**To:** Design
**Subject:** Hand-cranked server lift trolley, kick-off

Data-centre technicians still lift servers into racks by hand, two or three people at a time. We need a wheeled, hand-cranked lift with which one person does it. There is no power to spare at the racks.

**Load and reach**
- 140 kg at the middle of the shelf, or 80 kg at its outer edge when it is moved toward the rack.
- Shelf surface from 160 mm or lower to 2,200 mm or higher.
- It serves racks on both sides of an aisle. The shelf reaches at least 120 mm past the rest of the lift toward the rack, passes between 19-inch rack posts (EIA-310, 450 mm apart) and stays locked both drawn in and out.
- The user can trim the shelf's front up by 1 degree under load.

**Moving and parking**
- Works in a 1,200 mm aisle. Lowered, it passes a doorway 800 mm wide and 2,000 mm high, and 20 mm sills.
- Turns on the spot, yet runs straight down a long aisle.
- 200 kg at most, empty.
- Parked by one foot with 500 N or less. Loaded, it then resists a 500 N push.
- Stands loaded at full height, shelf drawn in, on a floor 3 degrees out of level.

**Lifting**
- 150 N at most on the crank with 140 kg, and 60 turns at most for the full lift.
- The load stays put whenever the hand lets go, going up or down.
- Any rope, chain or belt breaks at six times its working pull or more.

**Use:** indoors, dry, a few lifts a working day. Wearing parts must change with hand tools.

**Making:** 400 a year. We are a metal fabrication and machining shop. This volume does not carry injection moulds or stamping dies.

## Design

**1. Load cases**

I rate the lift at 159 kg centred and 91 kg at the extended edge, about 14% above the brief. The centred load hangs 292 mm ahead of the carriage's rollers: 1,560 N × 0.292 m = 455 Nm. The edge load acts 512 mm off centre: 893 N × 0.512 m = 457 Nm of roll. The mast must carry both moments at every height.

**2. Stand beside the rack, not facing it**

A lift that faces the rack needs its legs and mast in line across the aisle. At 1,120 mm long, it would leave 80 mm for the user. So the lift stands parallel to the rack and the shelf slides sideways, 152 mm each way. The shelf is 371 × 720 mm, and its 371 mm side enters between the posts. At 608 mm long, it would reach only 109 mm past a rear castor left swung outward.

**3. A base that steps down**

Straight rails above the 127 mm rear castors would have their top at 258 mm, far too high for a 160 mm shelf. Each side is therefore three mitred tubes: a high rail, a 40 degree slope and a low leg with its top at 118 mm. The shelf's underside rests 27 mm above the legs. Raised plates at the leg tips stand over 102 mm castors, ahead of the shelf.

The tube is 76.2 × 50.8 × 3.2 mm steel. With the edge load and the lift's own weight, one front castor carries about 1.3 kN (estimate). Over 0.54 m, that puts about 49 MPa in the leg at its screw hole.

All four castors swivel, for turning on the spot. Sprung pins lock the front pair for straight running.

**4. Two mast stages**

A single mast under a 2,000 mm door could lift the carriage, whose top starts at 504 mm, by about 1,500 mm, which puts the shelf near 1,650 mm. Two stages of 1,211 and 1,099 mm take it from 158 to 2,468 mm.

- Two hollow aluminium columns stand on the base, tied by a steel back plate. An aluminium channel runs between them, and the carriage runs inside the channel. The same sections in steel weigh 2.9 times as much and would break the 200 kg limit.
- The carriage's roller pairs are 284 mm apart. The rope lifts 349 mm behind the load's centre, so they carry 1,560 N × 0.349 / 0.284 = 1.9 kN a pair from the load. At full height, the upper two levels of column rollers hold the channel, 435 mm apart.
- Rollers against the channel's two sides would make the fit depend on its full width. Instead, side rollers straddle a 10 mm fin through its back, with 0.5 mm of play in all. Extrusion tolerance on the width then does not matter.
- The carriage's lower rollers land on the channel's foot and hold the platform 25 mm off the floor. Set 20 mm higher in the carriage, they would leave 5 mm, and a 20 mm sill would stop the lift.
- The carriage rises first, then lifts the channel by its cap. The channel's weight, about 216 N, keeps this order against an estimated 140 N of roller drag.

**5. Rope and winch**

A self-locking screw of 5 mm lead, turned directly, needs over 400 turns. A wire rope over three pulleys lifts the platform 1 mm for each millimetre wound.

- Rope pull is about 2.4 kN with platform, channel and friction (estimate). A 5 mm rope breaks at 19 kN, 7.9 times that. A 4 mm one would give about 5.
- Pulleys are 70 mm, 14 rope diameters, the least that ISO 16625 asks for light duty (group M2).
- A 14-tooth pinion drives a 70-tooth gear on the drum. On the outer rope layer, 2.4 kN × 42.5 mm / (5 × 180 mm) = 113 N at the crank before losses. At 4:1 it would be 142 N before losses, too close to the 150 N limit.
- A ratchet alone holds the load, but to lower it the user must lift the pawl, and the load then drives the crank. So the crank's hub screws along the pinion shaft and clamps the ratchet wheel between two friction discs. Turning back eases the clamp only while the hand turns.
- The pinion shaft's inner bush is pressed into a housing that three screws hold to the back plate. Pressed into the plate itself, it could not be changed with hand tools.

**6. Platform**

A steel face plate hangs from a pin at the top of the carriage and carries a box-tube arm. An M10 rod through the arm bears on the carriage 412 mm below the pin, so trim force is only 455 / 0.412 = 1.1 kN. Its thread locks itself. The shelf rolls on an extruded slide base, and a sprung lever drops into one of five notches.

**7. Floor brake**

Castor brakes mean several pedals, and the swivels still let the lift rock as a server is pushed off. One pedal instead pushes two rubber-soled legs to the floor through levers and links that end near dead centre, where a small effort carries the weight. A strut on a second pedal holds them down.

**8. Making at 400 a year**

- **Frame and brackets:** sawn tube and laser-cut plate, MIG welded and powder coated. This asks for stock gauges, plain mitres and torch room.
- **Columns, channel, carriage, slide base:** extruded. Turned end for end, one column profile serves both sides. Channel and slide base are hard anodised, since rollers run on them.
- **Pinion shaft, pulley and hinge pins, drum, pulleys, bush housing:** turned. Pedal shaft and cross bar are sawn from bar. Gear teeth are hobbed; pawl, ratchet wheel and pinion are hardened.
- **Handle brackets:** cast aluminium, with draft and even ribs.
- **Covers:** vacuum-formed ABS, with draft and large radii.
- **Boots and corner guards:** press-moulded rubber.
- **Bought:** castors, cam followers, bearings, bushes, friction discs, rope, rod ends, index plungers, ramps, springs' hook screws and fasteners.

**9. Assembly**

1. Weld and coat the frame; fit floor brake and castors.
2. Fit rollers to the columns and bolt these to the base.
3. Fit the channel's foot with its pulley, slide in the carriage with its arm from above, fit the cap with its pulley, and lower the channel between the columns.
4. Build the winch on the back plate and bolt it on.
5. Reeve and clamp the rope; fit hatch, deck and braces.
6. Fit covers, crank, handles, slide and shelf; set the brake links; proof load.

**10. Check against the brief**

| Target | Verdict |
|---|---|
| 140 kg centred, 80 kg at edge | Rated 159 and 91 kg; on a level floor, even with the castors turned inward, the lift's own 1.75 kN × 0.21 m = 370 Nm outweighs the edge load's 893 N × 0.30 m = 270 Nm; proof load to be tested |
| Shelf 160 to 2,200 mm | Met: 158 to 2,468 mm |
| 120 mm toward the rack | Open: 201 mm past the corner guards, and 165 mm past a rear castor left swung outward, but only about 118 mm past the stabilisers' feet, which are still to be drawn (see trade-offs) |
| Between posts 450 mm apart | Met: 371 mm |
| Locks centred and out | Met: five places |
| 1 degree trim | To be tested: the rod gives 1.5 degrees up, but play and bending of the loaded mast at full height take part of it |
| 1,200 mm aisle | Met: 720 mm across the shelf, 693 mm across castors swung out |
| Doorway 800 × 2,000 mm | Met: 720 × 1,725 mm |
| 20 mm sills | Open: it needs two loose rubber ramps, 20 mm high, 200 mm long and 700 mm wide, which are not in the model yet and which the buyer has yet to accept. The lowered platform, 25 mm above the floor, passes 5 mm over the sill when level and 4 mm when trimmed fully down, less its sag under load, still to be worked out. A square 20 mm step would ask for a push of about 1.3 times the load on the 102 mm wheels; on the ramp, the loaded front castors ask for about 1.8 kN × 20 / 200 = 180 N plus rolling drag (estimate) |
| Turns, runs straight | Swivels and front locks fitted; to be tested. At about 1,250 mm across its corners, it cannot turn round inside a 1,200 mm aisle; the buyer must say whether it has to |
| 200 kg | Met as modelled: 178 kg, which leaves 22 kg for stabilisers, interlock and rope lever |
| Brake, 500 N pedal | To be tested; estimate 300 N, 460 N if nothing gave |
| 500 N push | Missed high on a raised load, where a push tips the lift first: 3.3 kN × tan 6.7° = 390 N is enough at the centre of gravity. Grip at the floor to be tested; estimate 1.1 kN in line with the boots. A sideways push at the shelf, 0.5 m ahead of them, also turns the lift: to be worked out with the front swivels free |
| 3 degrees at full height | To be tested; estimated to tip at 6.7 |
| 150 N crank | To be tested; estimate 133 N at the rated 159 kg |
| 60 turns | Met: 46 |
| Holds when released | Missed if the crank is turned down past the landing until the rope winds backwards, as the brake then does not hold; otherwise to be tested, also with greased discs |
| Rope six times | Met: 7.9 |
| Wearing parts by hand tools | Met: rope, castors, cam followers and boots unbolt or unclip, and the friction discs slide off once the crank hub is unscrewed. Spare bushes and pulley bearings come pressed into the drum, winch plate, bush housing and pulleys, which all come off with hand tools |
| 400 a year | Met without injection moulds or stamping dies |

**Trade-offs**

- The narrow footprint makes a raised load tippy, so it is lowered before the lift moves. Fold-out stabilisers must hold 500 N at the raised load, with feet about 394 mm from the middle (500 N × 2.6 m / 3.3 kN). The 720 mm shelf reaches 512 − 394 = 118 mm past that line, 2 mm too little, so the stabilisers' own weight must let the feet stand at 392 mm or less, or the shelf must grow; a 608 mm shelf would reach 62 mm, and its slide already fills the gap between the legs. An interlock must let the platform rise only with them and the floor brake down, and lock both until it returns.
- The lowered platform clears the floor by only 25 mm, and a 20 mm sill by 5 mm; full downward trim takes 1 mm of each.
- Drawn in, the shelf stands 49 mm past the corner guards on each side. It meets a door frame before they do, and the lift must stand that far from the rack while the shelf rises.
- Pulleys at the minimum size make the rope a wearing part, to be inspected yearly.
- Cranking down after the platform has landed pays out slack and finally winds the rope backwards, where the brake does not hold. A lever riding on the rope must block the crank hub against lowering once the rope slackens; were the drum blocked instead, the hand could jam the hub on its end washer with the brake open. Test that the hub does not jam and clamps again at the next lift.
- Boot soles wear, so the brake links need resetting.

**Next, as the model below lacks them**

Stabilisers, interlock, rope lever and ramps: no release until they are drawn, weighed and tested.

design.py (build123d, millimetres) builds the pieces and their assembly, and ends with product, the parts list, where each made piece names the folder of its shop programs. Its other words: bodies: what moves as one, the first standing still; joins: how the copies of a body hold; joints: a tree, each at 0 in the pose drawn; after: joints that move first; holds_by: the pair that keeps a setting, or hand, or load; stops: copies that meet at the end of a range; loops: pins that close a linkage; couples: gears, screws, belts and cables; followers: pushed along until they touch; rolls: how it runs on the floor; springs: their two ends; cables: drawn only; order: each copy with the way it comes from, and how far; show: about six seconds of the product at work; along: threaded on before the wire is fixed; carries: the load of its use; yearly: how many are made in a year; spec: the ratings, loads, sizes and flows of such a product. Part 1 of 4:

FILE: design.py
"""Hand-cranked server lift: 159 kg, two-stage mast, tilting and side-sliding shelf. +x is forward."""
from math import acos, asin, atan2, cos, degrees, dist, hypot, pi, radians, sin, sqrt, tan

from build123d import *


T3, T5, T6, T8, T10, T13, T16, T19 = 3.04, 4.76, 6.35, 7.94, 9.53, 12.7, 15.88, 19.05  # stock gauges
PITCH = {4: 0.7, 5: 0.8, 6: 1, 8: 1.25, 10: 1.5, 12: 1.75}  # ISO coarse threads
SIDES = (-1, 1)
AHEAD, BACK, LEFT, RIGHT, UP, DOWN = (1, 0, 0), (-1, 0, 0), (0, 1, 0), (0, -1, 0), (0, 0, 1), (0, 0, -1)
STANDING = (Align.CENTER, Align.CENTER, Align.MIN)
HANGING = (Align.CENTER, Align.CENTER, Align.MAX)


def turned_by(point, angle):
    a = radians(angle)
    return point[0] * cos(a) - point[1] * sin(a), point[0] * sin(a) + point[1] * cos(a)


def plus(a, b):
    return tuple(u + v for u, v in zip(a, b))


def mirrored(half):
    """Corners (x, y, radius) of one half, and those of the other half across x = 0."""
    return [*half, *[(-x, *rest) for x, *rest in reversed(half)]]


def hole(at, along, d, depth, **words):
    return dict(at=at, along=along, d=d, depth=depth, **words)


def tapped(at, along, size, length, through=False, pitch=None):
    step = pitch or PITCH[size]
    reach = length + 2.5 * step if through else length
    return hole(at, along, round(size - step + 0.01, 1), reach + 2 * step, tap=size, tap_depth=reach, pitch=step)


def sunk(x, y, gauge, size, along=DOWN):
    """Clearance hole through a plate, countersunk for ISO 10642."""
    return hole((x, y, -along[2] * gauge / 2), along, round(1.1 * size + 0.1, 1), gauge + 1, countersink=2.24 * size)


# Base frame
TUBE = dict(w=50.8, h=76.2, wall=3.2, r=5)
SIDE_Y, RAIL_Z, LEG_Z = 279, 220, 80  # middles of the side tubes
KINK_X, SLOPE, LEG_END = 273, 40, 926
SLOPE_LENGTH = (RAIL_Z - LEG_Z) / sin(radians(SLOPE))
LEG_X = KINK_X + SLOPE_LENGTH * cos(radians(SLOPE))
INNER_Y, OUTER_Y = SIDE_Y - TUBE["w"] / 2, SIDE_Y + TUBE["w"] / 2
RAIL_LOW, RAIL_TOP = RAIL_Z - TUBE["h"] / 2, RAIL_Z + TUBE["h"] / 2
LEG_LOW, LEG_TOP = LEG_Z - TUBE["h"] / 2, LEG_Z + TUBE["h"] / 2
BULKHEAD_X, BULKHEAD_FOOT = 266, 170  # its rear face, and half its width at the foot plate
LEG_SCREW_X, PALLET_HOLE = 486, (825, 63)
RIVET_NUTS, RIVET_FLANGE = {6: dict(hole=9, head=13, long=16.5, thread=6.5), 8: dict(hole=11, head=16, long=19, thread=8)}, 1.5  # in the tube walls
DECK_X, DECK_Y, DECK_SCREW_X = (4, 272), 298, (22, 258)
GUARD_WALL, GUARD_LEG, GUARD_HIGH, GUARD_SCREW = 7, 91, 72, 67
GUARD_BORE, GUARD_RECESS, GUARD_SEAT = 13.4, 19, 1.8  # a washer squeezes the seat down to the rivet nut's flange
DECK_LOW = RAIL_TOP + RIVET_FLANGE
BRACE = dict(w=25.4, h=25.4, wall=2, r=3)
BRACE_Y, BRACE_X, BRACE_ANGLE = 141, 64, 52
TAB_WIDE, TAB_LENGTH, TAB_BOLT = 34, 90, 46  # the bolt lies TAB_BOLT from the middle of the brace

# Castors and their mounts
CASTOR_Y, FRONT_CASTOR_X, REAR_CASTOR_X = 247, 1026, 65
CASTOR_TOP, CASTOR_HOLES = (104, 92, 5), (84, 72)
CROWN_R, CROWN_LOW, FORK_GAP, FORK_GAUGE, WHEEL_WIDE, TREAD_CROWN = 45, 23, 54, 4, 51, 42
NOSE_TOP, NOSE_HALF, NOSE_INNER = 150, 58, 160  # raised plate at each leg's tip
NOSE_LOW = NOSE_TOP - T10
FRONT = dict(wheel=102, seat=NOSE_LOW, trail=28)
REAR = dict(wheel=127, seat=RAIL_LOW - T13, trail=36)
RISER_RUN = (FRONT_CASTOR_X - NOSE_HALF - LEG_END - T6, NOSE_LOW - LEG_TOP)
LOCK_Y, LOCK_Z, LOCK_TRAVEL = 166, NOSE_LOW - 18, 8  # the swivel lock's seat and pin

# Floor brake
GUIDE = dict(w=25, h=45, wall=2, r=4)  # EN 10219
STEM = GUIDE["h"] - 2 * GUIDE["wall"] - 0.6  # the legs' milled edges run in the tube, 0.3 off each wall
STEM_TOP, STEM_CHAMFER, CHAMFER_START, CHAMFER_ASIDE = 118, 2, 8, 1.5  # the legs clear the tube's round corners and its seam
BRAKE_X, BRAKE_Y, GUIDE_LOW = 228, 285, 76
SHAFT_AT, SHAFT_D, BAR_D, BAR_BORE, PEDAL_TURN = (220, 200), 20, 19.05, 19.447, 35
LEVER, LEVER_ANGLE, LINK, LEVER_Y, HANGER_Y = 80, -126, 93, 150, 175  # lever and link end just short of their dead centre
LEVER_NOSE, LINK_WIDE, LINK_BODY = (48, 27), 32, 65  # the rod ends set each link up to 4 longer or shorter
PIVOT_D, PIVOT_BORE, PIVOT_LENGTH, SHAFT_PIVOT, SPRING_PIN, CATCH_PIN = 10, 10.2, 10, 16, 30, (12, 40)  # ISO 7379 shoulder screws
PEDAL_Y, CATCH_Y, TREAD_X, TREAD = 60, 24, -36, 60  # a shoe on one tread stays clear of the other
BRAKE_TREAD_Z, RELEASE_TREAD_Z, TREAD_PITCH = 182, 165, 15
CATCH_AT, PEDAL_HOOK, LATCH_AT, LATCH_HOOK = (-125, -35), (-24, -85), (70, 205), (0, 30)
LATCH_BITE, LATCH_SPARE, LATCH_RAKE = 10, 2, 4  # the raked face draws the latch in under load
BOOT, SHOE, SOLE = (78, 33, 31), (66, 17), 10
OVERTRAVEL = 5  # set at the rod ends; play, the cross bar's spring and the soles take up about 4 of it, the rest lifts the rear wheels


def knee(turn):
    return plus(SHAFT_AT, turned_by((LEVER, 0), LEVER_ANGLE + turn))


def bar_height(turn):
    return knee(turn)[1] - sqrt(LINK**2 - (BRAKE_X - knee(turn)[0]) ** 2)


BAR_Z = bar_height(0)
BRAKE_STROKE = BAR_Z - bar_height(PEDAL_TURN)
BOOT_LOW = BRAKE_STROKE - OVERTRAVEL
SHOE_LOW = BOOT_LOW + SOLE - BAR_Z

# Mast
COLUMN_X, COLUMN_Y, COLUMN_DEEP, COLUMN_WIDE, COLUMN_TOP = 292, 111, 159, 85, 1715
COLUMN_WALL, COLUMN_PAD, COLUMN_BOSS = 6, 12, 21  # the bosses take the threads of the mast rollers
COLUMN_FRONT, COLUMN_SIDE, COLUMN_LENGTH = COLUMN_X + COLUMN_DEEP, COLUMN_Y + COLUMN_WIDE, COLUMN_TOP - LEG_TOP
COLUMN_OUTLINE = [(0, 0, 2), (149, 0, 2), (COLUMN_DEEP, 8, 2), (COLUMN_DEEP, COLUMN_WIDE, 10), (42, COLUMN_WIDE, 95), (0, 44, 3)]
COLUMN_HOLLOW = [(COLUMN_PAD, COLUMN_WALL, 3), (59, COLUMN_WALL, 5), (65, COLUMN_BOSS, 2), (85, COLUMN_BOSS, 2), (88, COLUMN_PAD, 2), (98, COLUMN_PAD, 2),
                 (101, COLUMN_BOSS, 2), (121, COLUMN_BOSS, 2), (127, COLUMN_WALL, 5), (147, COLUMN_WALL, 2), (153, 11, 2), (153, 79, 4), (139, 79, 1),
                 (139, 73, 1), (92, 73, 3), (88, 79, 2), (44.5, 79, 89), (COLUMN_PAD, 47.3, 3)]
COLUMN_CAP_SCREWS = [(6, 22), (93, 6), (116, 79)]
FOOT_BOLT_Y, FOOT_BOLT_Z = (135, 176), 155
PLATE_X, PLATE_HALF = COLUMN_X - T6, 152  # rear face of the back plate
BRACE_LENGTH = (PLATE_X - T6 - BRACE_X) / cos(radians(BRACE_ANGLE))
BRACE_FOOT_Z = DECK_LOW + T3 + T6
BRACE_HEAD_Z = BRACE_FOOT_Z + BRACE_LENGTH * sin(radians(BRACE_ANGLE))
PLATE_BOLT_Z, PLATE_SCREW_Z = (290, 365), range(720, 1700, 240)
WINDOW_HALF, WINDOWS = 95, [(140, 232), (660, 810), (1075, 1212), (1305, 1520)]  # behind bulkhead and covers, to reeve and inspect the rope
ACCESS_D, HATCH, HATCH_SCREW = 24, (70, 40), 25  # the way to the rope's anchor bolt, through back plate and inner mast
MAST_X, MAST_DEEP, MAST_WALL, MAST_HALF, MAST_HIGH = 335, 118, 6, 93, 1725
MAST_LOW, MAST_TOP = LEG_TOP + T10, MAST_HIGH - T10  # ends of the inner mast's profile
ROLLER_D, ROLLER_WIDE, ROLLER_SIDE, ROLLER_STUD, ROLLER_THREAD = 26, 12, 0.6, 23, 12  # cam follower KR26
ROLLER_WASHER, TRACK = (10.5, 20, 2), 26.5
ROLLER_COLLAR, ROLLER_SHANK = ROLLER_WASHER[2] + ROLLER_SIDE, ROLLER_STUD - ROLLER_THREAD - ROLLER_WASHER[2]
GUIDE_GAP = 18  # from a roller's seat to the wall that it runs beside, which its stud clears by 2.8
RIDGE_X, RIDGE, TRACK_X = 385, 10, 433
LIP_Y, STRADDLE = MAST_HALF - MAST_WALL - GUIDE_GAP + 2.5, (RIDGE + TRACK) / 2
FIN_Y, LEAD_IN = -40, (2.5, 24)  # side rollers straddle a fin through the mast's back; fin and ridges taper at the foot, to find the lowest rollers
MAST_SCREWS = [(MAST_X + 8, -FIN_Y), (RIDGE_X, MAST_HALF - 7)]
LOW_ROLLER_Z, MID_ROLLER_Z, TOP_ROLLER_Z = 720, 1255, 1690  # the lowest pair takes the sinking mast while its overhang is short, and holds it off the lowest side block
MAST_ROLLERS = [(RIDGE_X - STRADDLE, LOW_ROLLER_Z), *[(RIDGE_X + s * STRADDLE, z) for z in (MID_ROLLER_Z, TOP_ROLLER_Z) for s in SIDES]]
SIDE_BLOCK, SIDE_BLOCK_EDGE, SIDE_BLOCK_SCREW = (60, 50.8, 25.4), 14, 22
MAST_BLOCKS = [(260, 1), (MID_ROLLER_Z, 1), (TOP_ROLLER_Z, -1)]  # height of the side rollers; screws above or below them
STAGE_1, STAGE_2 = 1211, 1099  # strokes of the carriage in the inner mast, and of the inner mast
STOP_SIDE, STOP_LENGTH, STOP_SCREW, STOP_Y, STOP_REACH = 25.4, 56, 16, 26, 31  # the mast foot's tail reaches under the stop, and passes the pinion's bush
STOP_Z = MAST_LOW + STAGE_2 + STOP_SIDE / 2
ROPE_D, PULLEY_D, PULLEY_RIM, PULLEY_WIDE = 5, 70, 80, 16  # pulleys of 14 rope diameters: ISO 16625, group M2
BEARING, BEARING_HUB = (20, 47, 14), 17.75  # 204KRR: its wide inner ring keeps the pulley off the cheeks
CHEEK_GAP, CHEEK_WIDE, CHEEK_ROOT, CHEEK_GUARD = 18.8, 50, 42, 47
GUARD_SLEEVE = (7, 10, CHEEK_GAP - 0.6)  # bore, outside, length; keeps the rope in its groove
ROPE_GUARD, FOOT_GUARD = (0, CHEEK_GUARD), turned_by((0, CHEEK_GUARD), 40)  # the foot pulley's stands aside, for room over a ramp's crest
CHEEK_OUT = CHEEK_GAP / 2 + T6
HEAD_PULLEY = (271, PULLEY_D, 1600)
FOOT_PULLEY = (HEAD_PULLEY[0] + PULLEY_D, PULLEY_D, LEG_TOP - CHEEK_ROOT)
ROPE_X = FOOT_PULLEY[0] + PULLEY_D / 2
TOP_PULLEY = (ROPE_X, PULLEY_D / 2, MAST_TOP - CHEEK_ROOT)

# Handles and covers
HANDLE_X, HANDLE_Z, HANDLE_SCREW, HANDLE_SEAT = 408.5, (911, 1403), (15.5, 37.5), 6
HANDLE_BOSS, BOSS_R, BOSS_HALF, HORN_HALF, HORN_NOSE, HANDLE_D, SOCKET = (-170, 40), 18, 18.5, 28.5, 31, 22, 10
BAR_LOCK_Z = BOSS_HALF - SOCKET / 2  # set screws toward the mast hold the bars
COVER_PROFILE = [(622, 0), (640, 38, 36), (830, 104, 60), (985, 104, 60), (1040, 62, 60), (1672, 62, 40), (1700, 0)]  # height, depth
COVER_HALF, COVER_DRAFT, COVER_R, COVER_FLANGE, COVER_SEAM, COVER_SCREW_Y = 114, 14, 30, 17, 1072, 123  # flanges and screws
WINCH_COVER = dict(low=COVER_PROFILE[0][0] - 8, high=COVER_SEAM - 0.5, wall=2.75, screws=(660, 850, 1050))
UPPER_COVER = dict(low=COVER_SEAM + 0.5, high=COVER_PROFILE[-1][0] + 8, wall=2.5, screws=(1095, 1380, 1660))

# Winch, as the user sees it from behind, with depths from the back plate
CRANK_AT, CRANK_R, CRANK_ANGLE, CRANK_OFFSET = (-45, 885), 180, -79, 37
MODULE, PINION_TEETH, GEAR_TEETH, SHIFT, BACKLASH, MESH_ANGLE = 2, 14, 70, 0.3, 0.15, 70
DRUM_AT = plus(CRANK_AT, turned_by((MODULE * (PINION_TEETH + GEAR_TEETH) / 2, 0), MESH_ANGLE))
PINION_TURN, GEAR_TURN = MESH_ANGLE, MESH_ANGLE + 180 + 180 / GEAR_TEETH
AXLE_D, BUSH_D, BUSH_LENGTH, BUSH_FLANGE, END_PLAY = 16, 22, 16, 3, 0.25
HOUSING_SPIGOT, HOUSING_D, HOUSING_FLANGE = 36, 62, 2.5  # the flange stays clear of the drum gear
HOUSING_SCREWS = [turned_by((25, 0), 30 + 120 * k) for k in range(3)]
GEAR_WIDE, PINION_WIDE, DRUM_LENGTH, DRUM_D, DRUM_RIM, DRUM_CHEEK, SPIGOT_D, DRUM_BOLT_R = 14, 16, 57, 70, 106, 4, 32, 24
DRUM_DEPTH = BUSH_FLANGE + END_PLAY
POST_LENGTH = DRUM_LENGTH + 2 * DRUM_DEPTH
POSTS = [DRUM_AT, (68, 950), (25, 845), (-65, 845)]
BRAKE_D, SPINDLE_D, FLATS, FLANGE_WIDE, DISC, RATCHET_WIDE, HUB_FLANGE, HUB_LENGTH = 48, 12, 12.4, 6, 3, 6, 6, 26
FLANGE_DEPTH = POST_LENGTH + BUSH_LENGTH - BUSH_FLANGE + 0.5
RATCHET_DEPTH = FLANGE_DEPTH + FLANGE_WIDE + DISC
HUB_DEPTH = RATCHET_DEPTH + RATCHET_WIDE + DISC
HUB_PLAY = 0.5  # how far the hub can back off the discs
SPINDLE_THREAD, SPINDLE_END = HUB_DEPTH - 3, HUB_DEPTH + HUB_LENGTH + T8 + HUB_PLAY
RATCHET_TEETH, RATCHET_TIP, RATCHET_ROOT, PAWL_ANGLE = 12, 33, 28, -30
PAWL_PIVOT, PAWL_TAIL, PAWL_SPAN, HOOK_PIN = (36, 36), 24, 42, (8, 10)
STUD_AT, *PAWL_HOOKS = [plus(CRANK_AT, turned_by(plus(PAWL_PIVOT, p), PAWL_ANGLE)) for p in ((0, 0), (PAWL_TAIL, 0), (PAWL_TAIL, -PAWL_SPAN))]
CRANK_KNEES, CRANK_BEND_R = (34, CRANK_R - 30), 16
GRIP_LENGTH, GRIP_PIN = 102, (12, 90)
WINDING_D = 80  # mean of two layers of rope
LIFT_PER_DEGREE = pi * WINDING_D / 360
CRANK_RANGE = (STAGE_1 + STAGE_2) / LIFT_PER_DEGREE * GEAR_TEETH / PINION_TEETH

# Carriage and platform
CARRIAGE_X, CARRIAGE_FRONT, CARRIAGE_WEB, CARRIAGE_SIDE, CARRIAGE_LOW = 400, 450, 11, 21.5, 42
CARRIAGE_HALF, CARRIAGE_TOP, CAP_X = MAST_HALF - MAST_WALL - GUIDE_GAP, MAST_TOP - STAGE_1, 409
CARRIAGE_ROLLER_Z, CARRIAGE_BLOCKS = (MAST_LOW + ROLLER_D / 2, 425), [(164, 1), (488, -1)]  # the lower rollers land on the mast foot, with the platform 25 above the floor
CARRIAGE_SCREWS = [(x, s * (CARRIAGE_HALF - CARRIAGE_SIDE / 2)) for x in (416, 444) for s in SIDES]
HINGE_Z, HINGE_D, ANCHOR_Z, EYE_THICK, THRUST_HEAD, BUTTON_STEM = 478, 16, 355, 8, 4, (10, 8)
ANCHOR_BLOCK, ANCHOR_SCREW = (30, 76, CARRIAGE_X - ROPE_X - EYE_THICK / 2), 25
ARM = dict(w=127, h=76.2, wall=6.35, r=10)
ARM_Z, ARM_END, TILT = 66, 869.5, (-0.5, 1.5)
ARM_TOP = ARM_Z + ARM["h"] / 2
FACE_X, FACE_HALF, FACE_Z = 455, CARRIAGE_HALF + 1, (25, CARRIAGE_TOP - 1)
RIB_Y = CARRIAGE_HALF - CARRIAGE_SIDE - 0.5 - T10 / 2
ROD_D, ROD_HEX, ROD_X, ROD_NOSE = 10, 13, CARRIAGE_X + CARRIAGE_WEB + THRUST_HEAD, 897
ROD_DRIVE = (10, 11)  # the hexagon for a 10 mm socket: across flats, length
ROD_TRAVEL = [(HINGE_Z - ARM_Z) * tan(radians(a)) for a in TILT]
ROD_SHOULDER, ROD_NUTS = FACE_X + ROD_TRAVEL[1] - ROD_X, FACE_X - T19 + ROD_TRAVEL[0] - ROD_X
FACE_RINGS, RING_HINGE = [(s * 54, z) for z in (187, 303) for s in SIDES], (9, 3.2)
SHELF_X, SHELF_TOP, SHELF, SHELF_TRAVEL = 725, 158, (371, 720), 152
SHELF_LOW = SHELF_TOP - T13
ACCESSORY_HOLES = [(a * x, b * y, size) for x, y, size in ((80, 345, 8), (140, 350, 5)) for a in SIDES for b in SIDES]
SHELF_RINGS = [(a * (SHELF[0] / 2 - 10), b * 152) for a in SIDES for b in SIDES]
BASE_LENGTH, BASE_LIP, BASE_WEB, BASE_SCREWS = 490, 6, 8, [(a * 70, b * 40) for a in SIDES for b in SIDES]
SLIDE_Z = ARM_TOP + BASE_LIP + TRACK / 2
BAR_X, ROLLER_BAR, BAR_SCREW_Y, BAR_ROLLER_Y = 130, (38.1, 196), 55, 85  # bars: height, length; slid out, they pass inside the legs
GUIDE_BOLT_Y, GUIDE_BOLT_LENGTH, GUIDE_PAD = 36, 32, (6.5, 2, 3)  # steel grub screws; their acetal pads: diameter, height, depth in the screw
GUIDE_BOLT_OUT = GUIDE_GAP - GUIDE_PAD[1] - 0.2  # set to run with the pads 0.2 off the slide base, and locked by nuts
STOP_BAR, STOP_BAR_SCREW_Y = (31.75, 112), 44
END_SCREW_Y = STOP_BAR[1] / 2 + SHELF_TRAVEL + 6.5
BLOCK, BLOCK_Y, BLOCK_SCREW_Y = (31.75, 48), 2.75, (20, 38)
LEVER_AT, LEVER_TURN, LEVER_SPRING_AT, LEVER_PIN = (896, 124), 19, (-21, 4), (8, 30)
NOTCH_Z, NOTCH_DEEP, NOTCH_SPARE, POCKET = 116, 5, 2, 5

# Springs: wire, outside diameter, active coils, free length, fitted length
PEDAL_HOOKS = plus(LATCH_AT, LATCH_HOOK), plus(SHAFT_AT, PEDAL_HOOK)
PEDAL_SPRING = (3, 22, 36, 142, round(dist(*PEDAL_HOOKS) + PIVOT_D + 3, 2))
PAWL_SPRING = (1.2, 14, 10, 40, PAWL_SPAN + HOOK_PIN[0] + 1.2)
LEVER_SPRING = (1, 9, 8, 30, SHELF_LOW + POCKET - LEVER_AT[1] - LEVER_SPRING_AT[1])


def outline(corners):
    """The face inside corners (x, y) or (x, y, radius)."""
    with BuildSketch() as sketch:
        with BuildLine():
            FilletPolyline([c[:2] for c in corners], radius=[c[2] if len(c) > 2 else 0 for c in corners], close=True)
        make_face()
    face = sketch.face()
    return face if face.normal_at().Z > 0 else -face

def drill(holes):
    """Cuts holes into the piece that is being built."""
    for h in holes:
        r = h.get("ream", h["d"]) / 2
        with Locations(Plane(h["at"], z_dir=h["along"])):
            Cylinder(r, h["depth"], align=STANDING, mode=Mode.SUBTRACT)
            with Locations((0, 0, h["depth"])):
                Cone(h["d"] / 2, 0, 0.3 * h["d"], align=STANDING, mode=Mode.SUBTRACT)
            if "tap" in h:
                Cylinder(h["tap"] / 2, h["tap_depth"], align=STANDING, mode=Mode.SUBTRACT)
            if "countersink" in h:
                Cone(h["countersink"] / 2, 0, h["countersink"] / 2, align=STANDING, mode=Mode.SUBTRACT)


def plate(corners, gauge, cut=(), holes=()):
    """A flat piece about z = 0, with round cut-outs (x, y, diameter) and drilled holes."""
    with BuildPart() as piece:
        with BuildSketch():
            add(outline(corners))
            for x, y, d in cut:
                with Locations((x, y)):
                    Circle(d / 2, mode=Mode.SUBTRACT)
        extrude(amount=gauge / 2, both=True)
        drill(holes)
    return piece.part


def rectangle(x0, y0, x1, y1, r=2):
    return [(x0, y0, r), (x1, y0, r), (x1, y1, r), (x0, y1, r)]


def tube(section, length, bevels=(0, 0), holes=()):
    """A box tube along x from 0; its ends lean by the bevels."""
    w, h, wall, r = section.values()
    start, end = (h * tan(radians(a)) for a in bevels)
    with BuildPart() as piece:
        with BuildSketch(Plane.YZ.offset(-2 * h)):
            RectangleRounded(w, h, r)
            RectangleRounded(w - 2 * wall, h - 2 * wall, r - wall, mode=Mode.SUBTRACT)
        extrude(amount=length + 4 * h)
        with BuildSketch(Plane.XZ):
            Polygon((-start, -h), (length - end, -h), (length + end, h), (start, h), align=None)
        extrude(amount=w, both=True, mode=Mode.INTERSECT)
        drill(holes)
    return piece.part


def revolved(corners, holes=()):
    """A round piece about z from corners (radius, z)."""
    with BuildPart() as piece:
        with BuildSketch(Plane.XZ):
            add(outline(corners))
        revolve(axis=Axis.Z)
        drill(holes)
    return piece.part


def ring(bore, outside, length):
    with BuildPart() as piece:
        Cylinder(outside / 2, length, align=STANDING)
        Hole(bore / 2)
    return piece.part


# ---- Base frame

RAIL_LENGTHS = dict(side=KINK_X, slope=SLOPE_LENGTH, leg=LEG_END - LEG_X, rear=2 * INNER_Y)

RAIL_BEVELS = dict(side=(0, SLOPE / 2), slope=(-SLOPE / 2, -SLOPE / 2), leg=(SLOPE / 2, 0), rear=(0, 0))


def rivet_hole(at, along, size):
    return hole(at, along, RIVET_NUTS[size]["hole"], 5)


RAIL_HOLES = dict(
    side=[*[rivet_hole((x, 0, TUBE["h"] / 2), DOWN, 6) for x in DECK_SCREW_X], *[rivet_hole((GUARD_SCREW, s * TUBE["w"] / 2, 0), (0, -s, 0), 6) for s in SIDES]],
    slope=[],
    leg=[rivet_hole((LEG_SCREW_X - LEG_X, 0, TUBE["h"] / 2), DOWN, 8), hole((PALLET_HOLE[0] - LEG_X, -TUBE["w"] / 2, PALLET_HOLE[1] - LEG_Z), LEFT, 10, TUBE["w"] + 1)],
    rear=[*[rivet_hole((INNER_Y + s * (OUTER_Y - GUARD_SCREW), TUBE["w"] / 2, 0), RIGHT, 6) for s in SIDES],
          *[rivet_hole((INNER_Y + s * BRACE_Y, TUBE["w"] / 2 - BRACE_X + TAB_BOLT, TUBE["h"] / 2), DOWN, 8) for s in SIDES]])


def make_rail(kind):
    return tube(TUBE, RAIL_LENGTHS[kind], RAIL_BEVELS[kind], RAIL_HOLES[kind])


def make_foot_plate():
    """Carries the columns; the notch passes the carriage and the foot pulley"""
    deep, notch = COLUMN_FRONT - BULKHEAD_X, COLUMN_Y - 7
    wing = [(0, BULKHEAD_FOOT), (80, INNER_Y), (deep, INNER_Y), (deep, notch, 3)]
    return plate([*wing, (30, notch, 7), (30, 44, 7), (94, 44, 7), (94, -notch, 7), *[(x, -y, *r) for x, y, *r in reversed(wing)]], T13)


def make_bulkhead():
    high = RAIL_TOP - LEG_TOP
    return plate(mirrored([(BULKHEAD_FOOT, 0), (INNER_Y, high / 2), (INNER_Y, high)]), T6)


MAST_LUG_HOLES = [tapped((y - FOOT_BOLT_Y[0], FOOT_BOLT_Z - LEG_TOP, T13 / 2), DOWN, 8, T13, True) for y in FOOT_BOLT_Y]


def make_mast_lug():
    """Stands inside a column, behind its two front bolts"""
    end = FOOT_BOLT_Y[1] - FOOT_BOLT_Y[0] + 10
    return plate([(-10, 0), (end, 0), (end, 55, 5), (-10, 55, 5)], T13, holes=MAST_LUG_HOLES)


CASTOR_BOLTS = [(a * CASTOR_HOLES[0] / 2, b * CASTOR_HOLES[1] / 2) for a in SIDES for b in SIDES]
PAD_HOLES = [tapped((x, y, T13 / 2), DOWN, 8, T13, True) for x, y in CASTOR_BOLTS]
NOSE_HOLES = [sunk(x, y, T10, 8) for x, y in CASTOR_BOLTS]
LOCK_LUG_HOLES = [tapped((0, 0, T13 / 2), DOWN, 12, T13, True, pitch=1.5)]


def make_castor_pad():
    return plate(rectangle(-56, -50, 56, 50, 5), T13, holes=PAD_HOLES)


def make_castor_plate():
    """The raised plate over a front castor; +y is outward."""
    with BuildPart() as piece:
        with BuildSketch():
            add(outline(mirrored([(NOSE_HALF, OUTER_Y - CASTOR_Y, 3), (NOSE_HALF, -42, 6), (34, NOSE_INNER - CASTOR_Y, 6)])))
            with Locations((0, -59)):
                RectangleRounded(12, 20, 2, mode=Mode.SUBTRACT)  # window over the swivel lock
        extrude(amount=T10 / 2, both=True)
        drill(NOSE_HOLES)
    return piece.part


def make_leg_cap():
    return plate(rectangle(-TUBE["w"] / 2, -TUBE["h"] / 2, TUBE["w"] / 2, TUBE["h"] / 2), T6)


def make_gusset():
    tip, top = RISER_RUN[0] + 2 * NOSE_HALF - 3, NOSE_LOW - LEG_LOW
    return plate([(0, 0), (4, 0), (14, 50, 20), (tip, top - 5, 1), (tip, top), (RISER_RUN[0], top), (0, TUBE["h"])], T6)


def make_riser():
    return plate([(0, 0), (hypot(*RISER_RUN), 0), (hypot(*RISER_RUN), 96), (0, TUBE["w"])], T10)


def make_lock_lug():
    top = NOSE_LOW - LOCK_Z
    return plate(mirrored([(30, top), (14, -14, 12)]), T13, holes=LOCK_LUG_HOLES)


DECK_SCREWS = [(x, s * SIDE_Y) for x in DECK_SCREW_X for s in SIDES]


def make_deck():
    return plate(rectangle(DECK_X[0], -DECK_Y, DECK_X[1], DECK_Y, 4), T3, [*[(x, y, 7.5) for x, y in DECK_SCREWS], *[(BRACE_X - TAB_BOLT, s * BRACE_Y, 11) for s in SIDES]])


def make_corner_guard():
    """Wraps the frame's corner, which lies on z; its legs run along +x and +y."""
    half = GUARD_HIGH / 2
    with BuildPart() as guard:
        with BuildSketch(Plane.XZ) as side:
            Polygon((-GUARD_WALL, -half), (GUARD_LEG - 22, -half), (GUARD_LEG, 22 - half), (GUARD_LEG, half - 22), (GUARD_LEG - 22, half), (-GUARD_WALL, half), align=None)
        extrude(amount=GUARD_WALL)
        chamfer(guard.faces().sort_by(Axis.Y)[0].edges().sort_by(Axis.X)[1:], 4)
        with Locations(Plane((GUARD_SCREW, -GUARD_WALL, 0), z_dir=RIGHT)):
            CounterBoreHole(GUARD_BORE / 2, GUARD_RECESS / 2, GUARD_WALL - GUARD_SEAT, GUARD_WALL)
        diagonal = Plane((0, 0, 0), z_dir=(1, -1, 0))
        split(bisect_by=diagonal)
        mirror(about=diagonal)
    return guard.part


BRACE_BEVELS = (BRACE_ANGLE - 90, BRACE_ANGLE)


def make_brace():
    return tube(BRACE, BRACE_LENGTH, BRACE_BEVELS)


def make_brace_tab():
    """Its wide hole lets the mast be set plumb."""
    return plate(rectangle(-14, -TAB_WIDE / 2, TAB_LENGTH - 14, TAB_WIDE / 2, 5), T6, [(0, 0, 11)])


# ---- Floor brake

GUIDE_LENGTH = RAIL_LOW - GUIDE_LOW
SHAFT_HALF = HANGER_Y - 1
PIVOT_HOLES = [hole((0, 0, T10 / 2), DOWN, PIVOT_BORE, T10 + 1)]
BRAKE_LEG = mirrored([(SHOE[0] / 2, SHOE_LOW, 2), (SHOE[0] / 2, SHOE_LOW + SHOE[1], 2), (STEM / 2, SHOE_LOW + SHOE[1], 2), (STEM / 2, STEM_TOP, 3)])
BRAKE_LEG_HOLES = [hole((0, 0, T19 / 2), DOWN, BAR_BORE, T19 + 1), tapped((0, SHOE_LOW, 0), LEFT, 6, -SHOE_LOW - BAR_BORE / 2, True)]
LINK_HOLES = [hole((0, 0, T16 / 2), DOWN, BAR_BORE, T16 + 1), tapped((LINK_BODY, 0, 0), BACK, 10, 28)]
LEVER_HOLES = [tapped((LEVER, 0, T10 / 2), DOWN, 10, T10, True)]
GUIDE_HOLES = [hole((GUIDE_LENGTH - 12, s * GUIDE["w"] / 2, 8), (0, -s, 0), 5, GUIDE["wall"] + 1) for s in SIDES]  # to grease the leg
PEDAL_SHAFT_HOLES = [tapped((0, 0, s * SHAFT_HALF), (0, 0, -s), 8, 16) for s in SIDES]
CATCH_ARM_HOLES = [tapped((*p, T10 / 2), DOWN, size, T10, True) for p, size in ((CATCH_AT, 10), (PEDAL_HOOK, 8))]
LATCH_HOLES = [tapped((*p, T10 / 2), DOWN, 8, T10, True) for p in ((0, 0), LATCH_HOOK)]


def make_guide_tube():
    return tube(GUIDE, GUIDE_LENGTH, holes=GUIDE_HOLES)


def make_hanger():
    return plate(rectangle(TUBE["w"] - SHAFT_AT[0], RAIL_LOW - SHAFT_AT[1], BULKHEAD_X - SHAFT_AT[0], RAIL_TOP - SHAFT_AT[1], 0), T10, holes=PIVOT_HOLES)


def make_latch_lug():
    root = TUBE["w"] - LATCH_AT[0]
    return plate([(root, -15), (15, -15, 10), (15, 15, 10), (root, 15)], T10, holes=PIVOT_HOLES)


def make_brake_leg():
    """Slides in a guide tube; the shoe at its foot takes the boot."""
    reach = STEM_CHAMFER + CHAMFER_ASIDE
    with BuildPart() as leg:
        add(plate(BRAKE_LEG, T19, holes=BRAKE_LEG_HOLES))
        with BuildSketch(*[Plane((0, 0, s * T19 / 2), x_dir=(s, 0, 0), z_dir=(0, 0, s)) for s in SIDES]):
            with Locations([(s * (STEM / 2 + CHAMFER_ASIDE), CHAMFER_START + STEM_TOP / 2) for s in SIDES]):
                SlotCenterToCenter(STEM_TOP, 2 * reach, rotation=90)
        extrude(amount=0.5 - reach, taper=45, mode=Mode.SUBTRACT)
    return leg.part


def make_boot():
    with BuildPart() as boot:
        Box(*BOOT, align=STANDING)
        fillet(boot.edges().filter_by(Axis.Z), 3)
        with Locations((0, 0, SOLE)):
            Box(SHOE[0], T19, BOOT[2], align=STANDING, mode=Mode.SUBTRACT)
        with Locations([(s * SHOE[0] / 2, 0, SOLE + SHOE[1]) for s in SIDES]):
            Box(1.6, 8, BOOT[2] - SOLE - SHOE[1], align=STANDING)  # lips that snap over the shoe
        with BuildSketch(Plane.XZ):
            add(outline(mirrored([(20, SOLE + 3, 3), (28, BOOT[2] + 1)])))
        extrude(amount=BOOT[1], both=True, mode=Mode.SUBTRACT)
    return boot.part


CROSS_BAR_HALF = BRAKE_Y + T19 / 2 + 1


def make_cross_bar():
    with BuildPart() as bar:
        Cylinder(BAR_D / 2, 2 * CROSS_BAR_HALF)
    return bar.part


def make_link():
    """Stands on the cross bar; a rod end screws into its top."""
    half = LINK_WIDE / 2
    return plate([(-half, -half, half - 1), (LINK_BODY, -half, 3), (LINK_BODY, half, 3), (-half, half, half - 1)], T16, holes=LINK_HOLES)


def make_lever():
    """Its nose meets the bulkhead at the end of the stroke, close to the shaft's pivot."""
    with BuildPart() as lever:
        with BuildSketch() as plan:
            add(outline([(-20, -20, 16), (LEVER + 15, -14, 11), (LEVER + 15, 14, 11), (-20, 20, 16)]))
            with Locations(LEVER_NOSE):
                Circle(BULKHEAD_X - SHAFT_AT[0] - turned_by(LEVER_NOSE, LEVER_ANGLE + PEDAL_TURN)[0])
            fillet(plan.vertices().filter_by_position(Axis.X, 20, LEVER).filter_by_position(Axis.Y, 10, 20), 4)
            Circle(SHAFT_D / 2 + 0.15, mode=Mode.SUBTRACT)
        extrude(amount=T10 / 2, both=True)
        drill(LEVER_HOLES)
    return lever.part


def make_pedal_shaft():
    with BuildPart() as shaft:
        Cylinder(SHAFT_D / 2, 2 * SHAFT_HALF)
        drill(PEDAL_SHAFT_HOLES)
    return shaft.part


def make_pedal():
    """Its back rests under the rear tube; its tread starts toe down, and so ends at the slope of a shoe."""
    rest, heel = RAIL_LOW - SHAFT_AT[1], (TREAD_X - SHAFT_AT[0], BRAKE_TREAD_Z - SHAFT_AT[1])
    toe = plus(heel, turned_by((TREAD + 6, 0), -TREAD_PITCH))
    return plate([(21, 21, 19), (-14, 21, 20), (-60, rest, 20), (toe[0] + 3, rest, 3), (*toe, 3), heel, (*plus(heel, (0, -11)), 5),
                  (-200, -58, 40), (-60, -58, 60), (21, -20, 19)], T10, [(0, 0, SHAFT_D + 0.3)])


def make_catch_arm():
    """Carries the catch pin and the return spring, beside the release pedal."""
    return plate([(21, 21, 19), (-14, 21, 20), (*plus(CATCH_AT, (-17, 12)), 12), (*plus(CATCH_AT, (-13, -16)), 12), (-60, -50, 30),
                  (*plus(PEDAL_HOOK, (-12, -13)), 12), (*plus(PEDAL_HOOK, (12, -12)), 12), (21, -12, 20)], T10, [(0, 0, SHAFT_D + 0.3)], CATCH_ARM_HOLES)


LATCH_HORN, CATCH_R = 12, CATCH_PIN[0] / 2
LATCH_TURN = degrees(asin((LATCH_AT[0] - TUBE["w"] - LATCH_HORN) / LATCH_HOOK[1]))
CATCH_OFF, CATCH_SET = (plus((SHAFT_AT[0] - LATCH_AT[0], SHAFT_AT[1] - LATCH_AT[1]), turned_by(CATCH_AT, turn)) for turn in (0, PEDAL_TURN))
STRUT_LEAN = degrees(atan2(CATCH_SET[1], CATCH_SET[0]))
STRUT_EDGE = turned_by(CATCH_OFF, -STRUT_LEAN)[1] + CATCH_R
LATCH_DROP = degrees(asin((STRUT_EDGE + LATCH_BITE - CATCH_R) / hypot(*CATCH_SET)))


def make_latch():
    """The release pedal: its strut rides on the catch pin and drops behind it when the brake is set."""
    edge, tip = STRUT_EDGE, hypot(*CATCH_SET) - CATCH_R - LATCH_SPARE
    root = tip - LATCH_BITE * tan(radians(LATCH_DROP + LATCH_RAKE))
    heel, seat = TREAD_X - LATCH_AT[0], RELEASE_TREAD_Z - LATCH_AT[1]
    with BuildPart() as latch:
        with BuildSketch():
            add(outline([(0, -10), (24, edge), (tip, edge, 1), (root, edge + LATCH_BITE, 1), (tip + 14, edge + LATCH_BITE, 2), (tip + 14, edge + 22, 6), (0, edge + 18, 6)]).rotate(Axis.Z, STRUT_LEAN))
            add(outline([(-LATCH_HORN, 0), (-LATCH_HORN, seat, 6), (heel, seat), (heel, seat - 11, 4), (5, seat - 20, 20), (LATCH_HORN, 0)]))
            SlotCenterPoint((0, LATCH_HOOK[1] / 2), (0, 0), 2 * LATCH_HORN)
        extrude(amount=T10 / 2, both=True)
        drill(LATCH_HOLES)
    return latch.part


def make_tread():
    """Pierced, for a sole to grip."""
    return plate(rectangle(0, -TREAD / 2, TREAD, TREAD / 2, 6), T5, [(x, s * 18, 10) for x in (12, 30, 48) for s in SIDES])


def make_spring(sizes, hooks=False):
    wire, outside, _, _, fitted = sizes
    hook = hooks * (outside - wire)
    with BuildPart() as spring:
        add(Pos(0, 0, hook) * ring(outside - 2 * wire, outside, fitted - 2 * hook))
        if hooks:
            with BuildSketch(Plane.XZ):
                with Locations((0, fitted / 2)):
                    SlotOverall(fitted, outside - wire, rotation=90)
                    SlotOverall(fitted - wire, outside - 2 * wire, rotation=90, mode=Mode.SUBTRACT)
            extrude(amount=wire / 4, both=True)
    return spring.part


# ---- Mast

def handed(corners, side):
    return [(x, side * y, *r) for x, y, *r in corners]


HANDLE_SCREWS = [(a * HANDLE_SCREW[0], b * HANDLE_SCREW[1]) for a in SIDES for b in SIDES]
PLATE_FIXINGS = [*PLATE_BOLT_Z, BRACE_HEAD_Z + TAB_BOLT, *PLATE_SCREW_Z]


def reamed(at, along, depth):
    """10 H7, for a cam follower's stud or the thrust button's stem."""
    return hole(at, along, 9.8, depth, ream=10)


def roller_seat(at, along, wall):
    """Reamed for the stud's plain shank, and tapped beyond it."""
    return [reamed(at, along, ROLLER_SHANK + 0.5), tapped(plus(at, [ROLLER_SHANK * v for v in along]), along, 10, wall - ROLLER_SHANK, True, pitch=1)]


def column_holes(side):
    def at(x, y, z):
        return x - COLUMN_X, side * (y - COLUMN_Y), z - LEG_TOP

    return [*[h for x, z in MAST_ROLLERS for h in roller_seat(at(x, COLUMN_Y, z), (0, side, 0), COLUMN_BOSS)],
            *[tapped(at(HANDLE_X + x, COLUMN_SIDE, high + z), (0, -side, 0), 8, COLUMN_PAD, True) for high in HANDLE_Z for x, z in HANDLE_SCREWS],
            *[tapped(at(COLUMN_X, BRACE_Y, z), AHEAD, 8, COLUMN_PAD, True) for z in PLATE_FIXINGS],
            *[hole(at(COLUMN_FRONT, y, FOOT_BOLT_Z), BACK, 9, COLUMN_WALL + 1) for y in FOOT_BOLT_Y],
            *[tapped((x, side * y, COLUMN_LENGTH), DOWN, 5, 12) for x, y in COLUMN_CAP_SCREWS]]


def make_column(side):
    with BuildPart() as column:
        with BuildSketch():
            add(outline(handed(COLUMN_OUTLINE, side)))
            add(outline(handed(COLUMN_HOLLOW, side)), mode=Mode.SUBTRACT)
        extrude(amount=COLUMN_LENGTH)
        drill(column_holes(side))
    return column.part


def make_column_cap():
    return plate(COLUMN_OUTLINE, T3, [(x, y, 5.5) for x, y in COLUMN_CAP_SCREWS])


COVER_SCREWS = [(s * COVER_SCREW_Y, z, c["wall"]) for c in (WINCH_COVER, UPPER_COVER) for z in c["screws"] for s in SIDES]
HATCH_SCREWS = [(s * HATCH_SCREW, ANCHOR_Z, T3) for s in SIDES]


def block_screws(blocks):
    return [(FIN_Y + s * STRADDLE, z + way * SIDE_BLOCK_SCREW) for z, way in blocks for s in SIDES]


def bush_seat(x, y, gauge):
    return hole((x, y, gauge / 2), DOWN, BUSH_D - 0.5, gauge + 2, ream=BUSH_D)

BACK_PLATE_HOLES = [hole((*CRANK_AT, T6 / 2), DOWN, HOUSING_SPIGOT - 0.5, T6 + 2, ream=HOUSING_SPIGOT),
                    *[tapped((*plus(CRANK_AT, p), T6 / 2), DOWN, 4, T6, True) for p in HOUSING_SCREWS],
                    *[hole((x, y, T6 / 2), DOWN, 8.2, T6 + 1) for x, y in POSTS],
                    *[tapped((x, y, T6 / 2), DOWN, 5, T6, True) for x, y, _ in COVER_SCREWS + HATCH_SCREWS],
                    *[tapped((-y, z, T6 / 2), DOWN, 8, T6, True) for y, z in block_screws(MAST_BLOCKS)]]


def make_back_plate():
    """Ties the columns and carries the winch; drawn from behind, with heights from the floor"""
    with BuildPart() as back:
        with BuildSketch():
            add(outline(rectangle(-PLATE_HALF, LEG_TOP, PLATE_HALF, COLUMN_TOP)))
            with Locations([(s * BRACE_Y, z) for s in SIDES for z in PLATE_FIXINGS], [(s * STOP_SCREW - STOP_Y, STOP_Z) for s in SIDES]):
                Circle(4.5, mode=Mode.SUBTRACT)
            with Locations((-HEAD_PULLEY[1], HEAD_PULLEY[2] - CHEEK_ROOT)):
                Rectangle(2 * CHEEK_OUT, CHEEK_ROOT + CHEEK_GUARD + 12, align=(Align.CENTER, Align.MIN), mode=Mode.SUBTRACT)  # window for the head pulley
            for low, high in WINDOWS:
                add(outline(rectangle(-WINDOW_HALF, low, WINDOW_HALF, high, 20)), mode=Mode.SUBTRACT)
            with Locations((0, ANCHOR_Z)):
                Circle(ACCESS_D / 2, mode=Mode.SUBTRACT)
        extrude(amount=T6 / 2, both=True)
        drill(BACK_PLATE_HOLES)
    return back.part

def make_hatch():
    return plate(rectangle(-HATCH[0] / 2, -HATCH[1] / 2, HATCH[0] / 2, HATCH[1] / 2, 8), T3, [(x, 0, 5.5) for x, *_ in HATCH_SCREWS])


SIDE_BLOCK_HOLES = [h for s in SIDES for h in (*roller_seat((s * STRADDLE, 0, SIDE_BLOCK[2]), DOWN, SIDE_BLOCK[2]), hole((s * STRADDLE, SIDE_BLOCK_SCREW, SIDE_BLOCK[2]), DOWN, 9, SIDE_BLOCK[2] + 1))]


def make_side_block():
    """Carries a pair of side rollers, on the back plate or the carriage; their spacing depends on no other piece."""
    with BuildPart() as block:
        with Locations((0, SIDE_BLOCK[1] / 2 - SIDE_BLOCK_EDGE)):
            Box(*SIDE_BLOCK, align=STANDING)
        drill(SIDE_BLOCK_HOLES)
    return block.part


STOP_HOLES = [tapped((-STOP_SIDE / 2, s * STOP_SCREW, 0), AHEAD, 8, STOP_SIDE, True) for s in SIDES]


def make_mast_stop():
    with BuildPart() as stop:
        Box(STOP_SIDE, STOP_LENGTH, STOP_SIDE)
        drill(STOP_HOLES)
    return stop.part


def mast_section():
    """A channel open to the front: a ridge outside for the mast rollers, a track inside for the carriage's, and a fin through its back for the side rollers of both."""
    ridge, track, wall = RIDGE_X - MAST_X, TRACK_X - MAST_X, MAST_HALF - MAST_WALL
    crest, back, front = COLUMN_Y - ROLLER_COLLAR, track - TRACK / 2, track + TRACK / 2
    half = [(0, MAST_HALF, 3), (ridge - RIDGE / 2, MAST_HALF, 1), (ridge - RIDGE / 2, crest, 1), (ridge + RIDGE / 2, crest, 1), (ridge + RIDGE / 2, MAST_HALF, 1),
            (front, MAST_HALF, 1), (front, 106, 1), (MAST_DEEP, 106, 1), (MAST_DEEP, 97, 0.5), (MAST_DEEP - 2, 94, 0.5), (MAST_DEEP, 91, 0.5), (MAST_DEEP, LIP_Y, 1),
            (front, LIP_Y, 0.5), (front, wall, 0.5), (back, wall, 0.5), (back, LIP_Y, 0.5), (back - 7, LIP_Y, 1), (back - 7, wall, 2),
            (ridge + 10, wall, 2), (ridge + 5, wall - 6, 2), (ridge - 5, wall - 6, 2), (ridge - 10, wall, 2), (MAST_WALL, wall, 4)]
    port = [(MAST_WALL, 11 - FIN_Y, 2), (14, 5 - FIN_Y, 2), (14, -5 - FIN_Y, 2), (MAST_WALL, -11 - FIN_Y, 2)]

    def fin(root, tip, side, radius):
        return [(root, FIN_Y + side * RIDGE / 2, radius), (tip, FIN_Y + side * RIDGE / 2, 1), (tip, FIN_Y - side * RIDGE / 2, 1), (root, FIN_Y - side * RIDGE / 2, radius)]

    return [*half, *port, *fin(MAST_WALL, FIN_TIPS[1], 1, 4), *handed(reversed(half), -1), *fin(0, FIN_TIPS[0], -1, 1)]


FIN_TIPS = [x - s * (SIDE_BLOCK[2] + ROLLER_COLLAR) - MAST_X for s, x in zip(SIDES, (COLUMN_X, CARRIAGE_X))]
LEAD_IN_EDGES = [*[[(RIDGE_X - RIDGE / 2 - MAST_X, s * y) for y in (MAST_HALF + 1, COLUMN_Y)][::-s] for s in SIDES],
                 *[[(x, FIN_Y + s * RIDGE / 2) for x in (-1, FIN_TIPS[0] - 1)][::s] for s in SIDES]]  # from the root fillets to past the crests, the metal on the left
MAST_LENGTH = MAST_TOP - MAST_LOW
MAST_END_SCREWS = [(x - MAST_X, s * y) for x, y in MAST_SCREWS for s in SIDES]
MAST_HOLES = [tapped((x, y, z), way, 5, 13) for x, y in MAST_END_SCREWS for z, way in ((0, UP), (MAST_LENGTH, DOWN))] + [hole((0, 0, ANCHOR_Z - MAST_LOW), AHEAD, ACCESS_D, MAST_WALL + 1)]
MAST_CAP_HOLES = [sunk(x, y, T10, 5) for x, y in MAST_END_SCREWS]
MAST_FOOT_HOLES = [sunk(x, y, T10, 5, UP) for x, y in MAST_END_SCREWS]


def make_inner_mast():
    with BuildPart() as mast:
        extrude(outline(mast_section()), MAST_LENGTH)
        for start, end in LEAD_IN_EDGES:
            with BuildSketch(Plane(start, x_dir=Vector(UP).cross(Vector(end) - start), z_dir=Vector(end) - start)):
                Polygon((-1, 0), (LEAD_IN[0], 0), (0, LEAD_IN[1]), (-1, LEAD_IN[1]), align=None)
            extrude(amount=dist(start, end), mode=Mode.SUBTRACT)
        drill(MAST_HOLES)
    return mast.part


def make_mast_cap():
    """Carries the top pulley; the carriage lifts the inner mast by it."""
    half = [(-5, 106, 4), (MAST_DEEP, 106, 2), (MAST_DEEP, LIP_Y, 2), (CAP_X - 1 - MAST_X, LIP_Y, 1)]
    return plate([*half, *handed(reversed(half), -1)], T10, holes=MAST_CAP_HOLES)


def make_mast_foot():
    """Carries the foot pulley; its tail meets the mast stop, and the carriage's rollers land on its arms."""
    tail = [(0, -MAST_HALF, 3), (0, 2, 5), (-STOP_REACH, STOP_Y - 18, 3), (-STOP_REACH, STOP_Y + 16, 3), (-21, STOP_Y + 24, 3), (-21, MAST_HALF, 4)]
    arm = [(MAST_DEEP, MAST_HALF, 2), (MAST_DEEP, LIP_Y, 2), (CARRIAGE_X - 4 - MAST_X, LIP_Y, 2)]
    return plate([*tail, *arm, *handed(reversed(arm), -1)], T10, [(ROPE_X - MAST_X, FOOT_PULLEY[1], 11)], MAST_FOOT_HOLES)


def make_cheek():
    end = CHEEK_GUARD + 11
    return plate(mirrored([(CHEEK_WIDE / 2, -CHEEK_ROOT), (CHEEK_WIDE / 2, end, 12)]), T6, [(0, 0, BEARING[0] + 0.25), (*ROPE_GUARD, 6.6)])


def make_foot_cheek():
    """Ends just below the pulley's rim, as a skid."""
    half, (x, y), edge = CHEEK_WIDE / 2, FOOT_GUARD, 9
    return plate([(half, -CHEEK_ROOT), (half, y + edge, 20), (x - edge, y + edge, 8), (x - edge, y - 2 * edge, 8), (-half, 0, 20), (-half, -CHEEK_ROOT)], T6, [(0, 0, BEARING[0] + 0.25), (x, y, 6.6)])


GROOVE_R, GROOVE_FLANK, PULLEY_SEAT = 3, 20, BEARING[1] - 0.02  # for 5 mm rope and a 204KRR bearing


def make_pulley():
    half, root, seat = PULLEY_WIDE / 2, (PULLEY_D - ROPE_D) / 2 + GROOVE_R, PULLEY_SEAT / 2
    with BuildPart() as pulley:
        with BuildSketch(Plane.XZ):
            Polygon((seat - 2, -half), (PULLEY_RIM / 2, -half), (PULLEY_RIM / 2, half), (seat, half), (seat, -BEARING[2] / 2), (seat - 2, -BEARING[2] / 2), align=None)
            with Locations((root, 0)):
                Circle(GROOVE_R, mode=Mode.SUBTRACT)
            flank = turned_by((0, GROOVE_R), GROOVE_FLANK)
            Polygon(*[(root + x, s * z) for s in SIDES for x, z in [flank, plus(flank, turned_by((10, 0), GROOVE_FLANK))][::-s]], align=None, mode=Mode.SUBTRACT)
        revolve(axis=Axis.Z)
    return pulley.part


PIN_GROOVE = 2 * CHEEK_OUT + 0.8  # for a DIN 471 circlip, 19 x 1.3
PULLEY_PIN = [(13, -3), (13, 0), (9.99, 0), (9.99, PIN_GROOVE), (9.5, PIN_GROOVE), (9.5, PIN_GROOVE + 1.3), (9.99, PIN_GROOVE + 1.3), (9.99, PIN_GROOVE + 3.3), (9.2, PIN_GROOVE + 4.1)]


def make_pulley_pin():
    return revolved([(0, PULLEY_PIN[0][1]), *PULLEY_PIN, (0, PULLEY_PIN[-1][1])])


def make_guard_sleeve():
    return ring(*GUARD_SLEEVE)


# ---- Handles and covers

SOCKET_HOLES = [*[hole((*HANDLE_BOSS, s * BOSS_HALF), (0, 0, -s), 22.225, SOCKET) for s in SIDES],
                *[tapped((HANDLE_BOSS[0], HANDLE_BOSS[1] - BOSS_R, s * BAR_LOCK_Z), LEFT, 5, BOSS_R - HANDLE_D / 2, True) for s in SIDES]]


def make_bracket_casting():
    """A horn on a flange, parted at z = 0; y = 0 seats on the column."""
    plan = outline([(HORN_NOSE, 2), (HORN_NOSE, 43, 22), plus(HANDLE_BOSS, (0, 15)), plus(HANDLE_BOSS, (0, -12)), (-95, 18, 200), (-28, 2)])
    with BuildPart() as bracket:
        extrude(plan, HORN_HALF, taper=2)
        with BuildSketch(Plane.XZ):
            Polygon((HANDLE_BOSS[0], BOSS_HALF - 1), (-20, HORN_HALF), (-20, 40), (HANDLE_BOSS[0], 40), align=None)
        extrude(amount=70, both=True, mode=Mode.SUBTRACT)
        with BuildSketch():
            with Locations(HANDLE_BOSS):
                Circle(BOSS_R)
        extrude(amount=BOSS_HALF, taper=2)
        with BuildSketch(Plane.XY.offset(2.5)):
            add(outline([(-153, 32, 3), (-87, 22, 3), (-87, 44, 3), (-153, 48.5, 3)]))
            add(outline([(-82.5, 20.5, 3), (-28.5, 9.5, 3), (-17.5, 38.5, 3), (-82.5, 43.5, 3)]))
            add(outline([(-22.5, 9.2, 3), (24, 9.2, 3), (24, 36.5, 15), (-11.5, 38.3, 3)]))
            with Locations(HANDLE_BOSS):
                Circle(9.8)
        pockets = extrude(amount=HORN_HALF, taper=-2, mode=Mode.PRIVATE)
        add([p.fillet(2, p.faces().sort_by(Axis.Z)[0].edges()) for p in pockets.solids()], mode=Mode.SUBTRACT)
        with BuildSketch(Plane.XZ) as flange:
            with BuildLine():
                arch = ThreePointArc((27.5, 48), (0, 56), (-27.5, 48))
                Polyline(arch @ 1, (-29.5, 0), (29.5, 0), arch @ 0)
            make_face()
            fillet(flange.vertices().group_by(Axis.Y)[-1], 6)
        extrude(amount=-8)
        with BuildSketch(Plane.YZ):
            Polygon((8, HORN_HALF), (9, HORN_HALF), (9, 60), (6.5, 60), align=None)  # draft on the flange
        extrude(amount=40, both=True, mode=Mode.SUBTRACT)
        mirror(about=Plane.XY)
    return bracket.part


def make_handle_bracket():
    with BuildPart() as bracket:
        add(make_bracket_casting())
        with Locations([Plane((x, HANDLE_SEAT + 3, z), z_dir=LEFT) for x, z in HANDLE_SCREWS]):
            CounterBoreHole(4.5, 7.5, 3, 10)
        drill(SOCKET_HOLES)
    return bracket.part
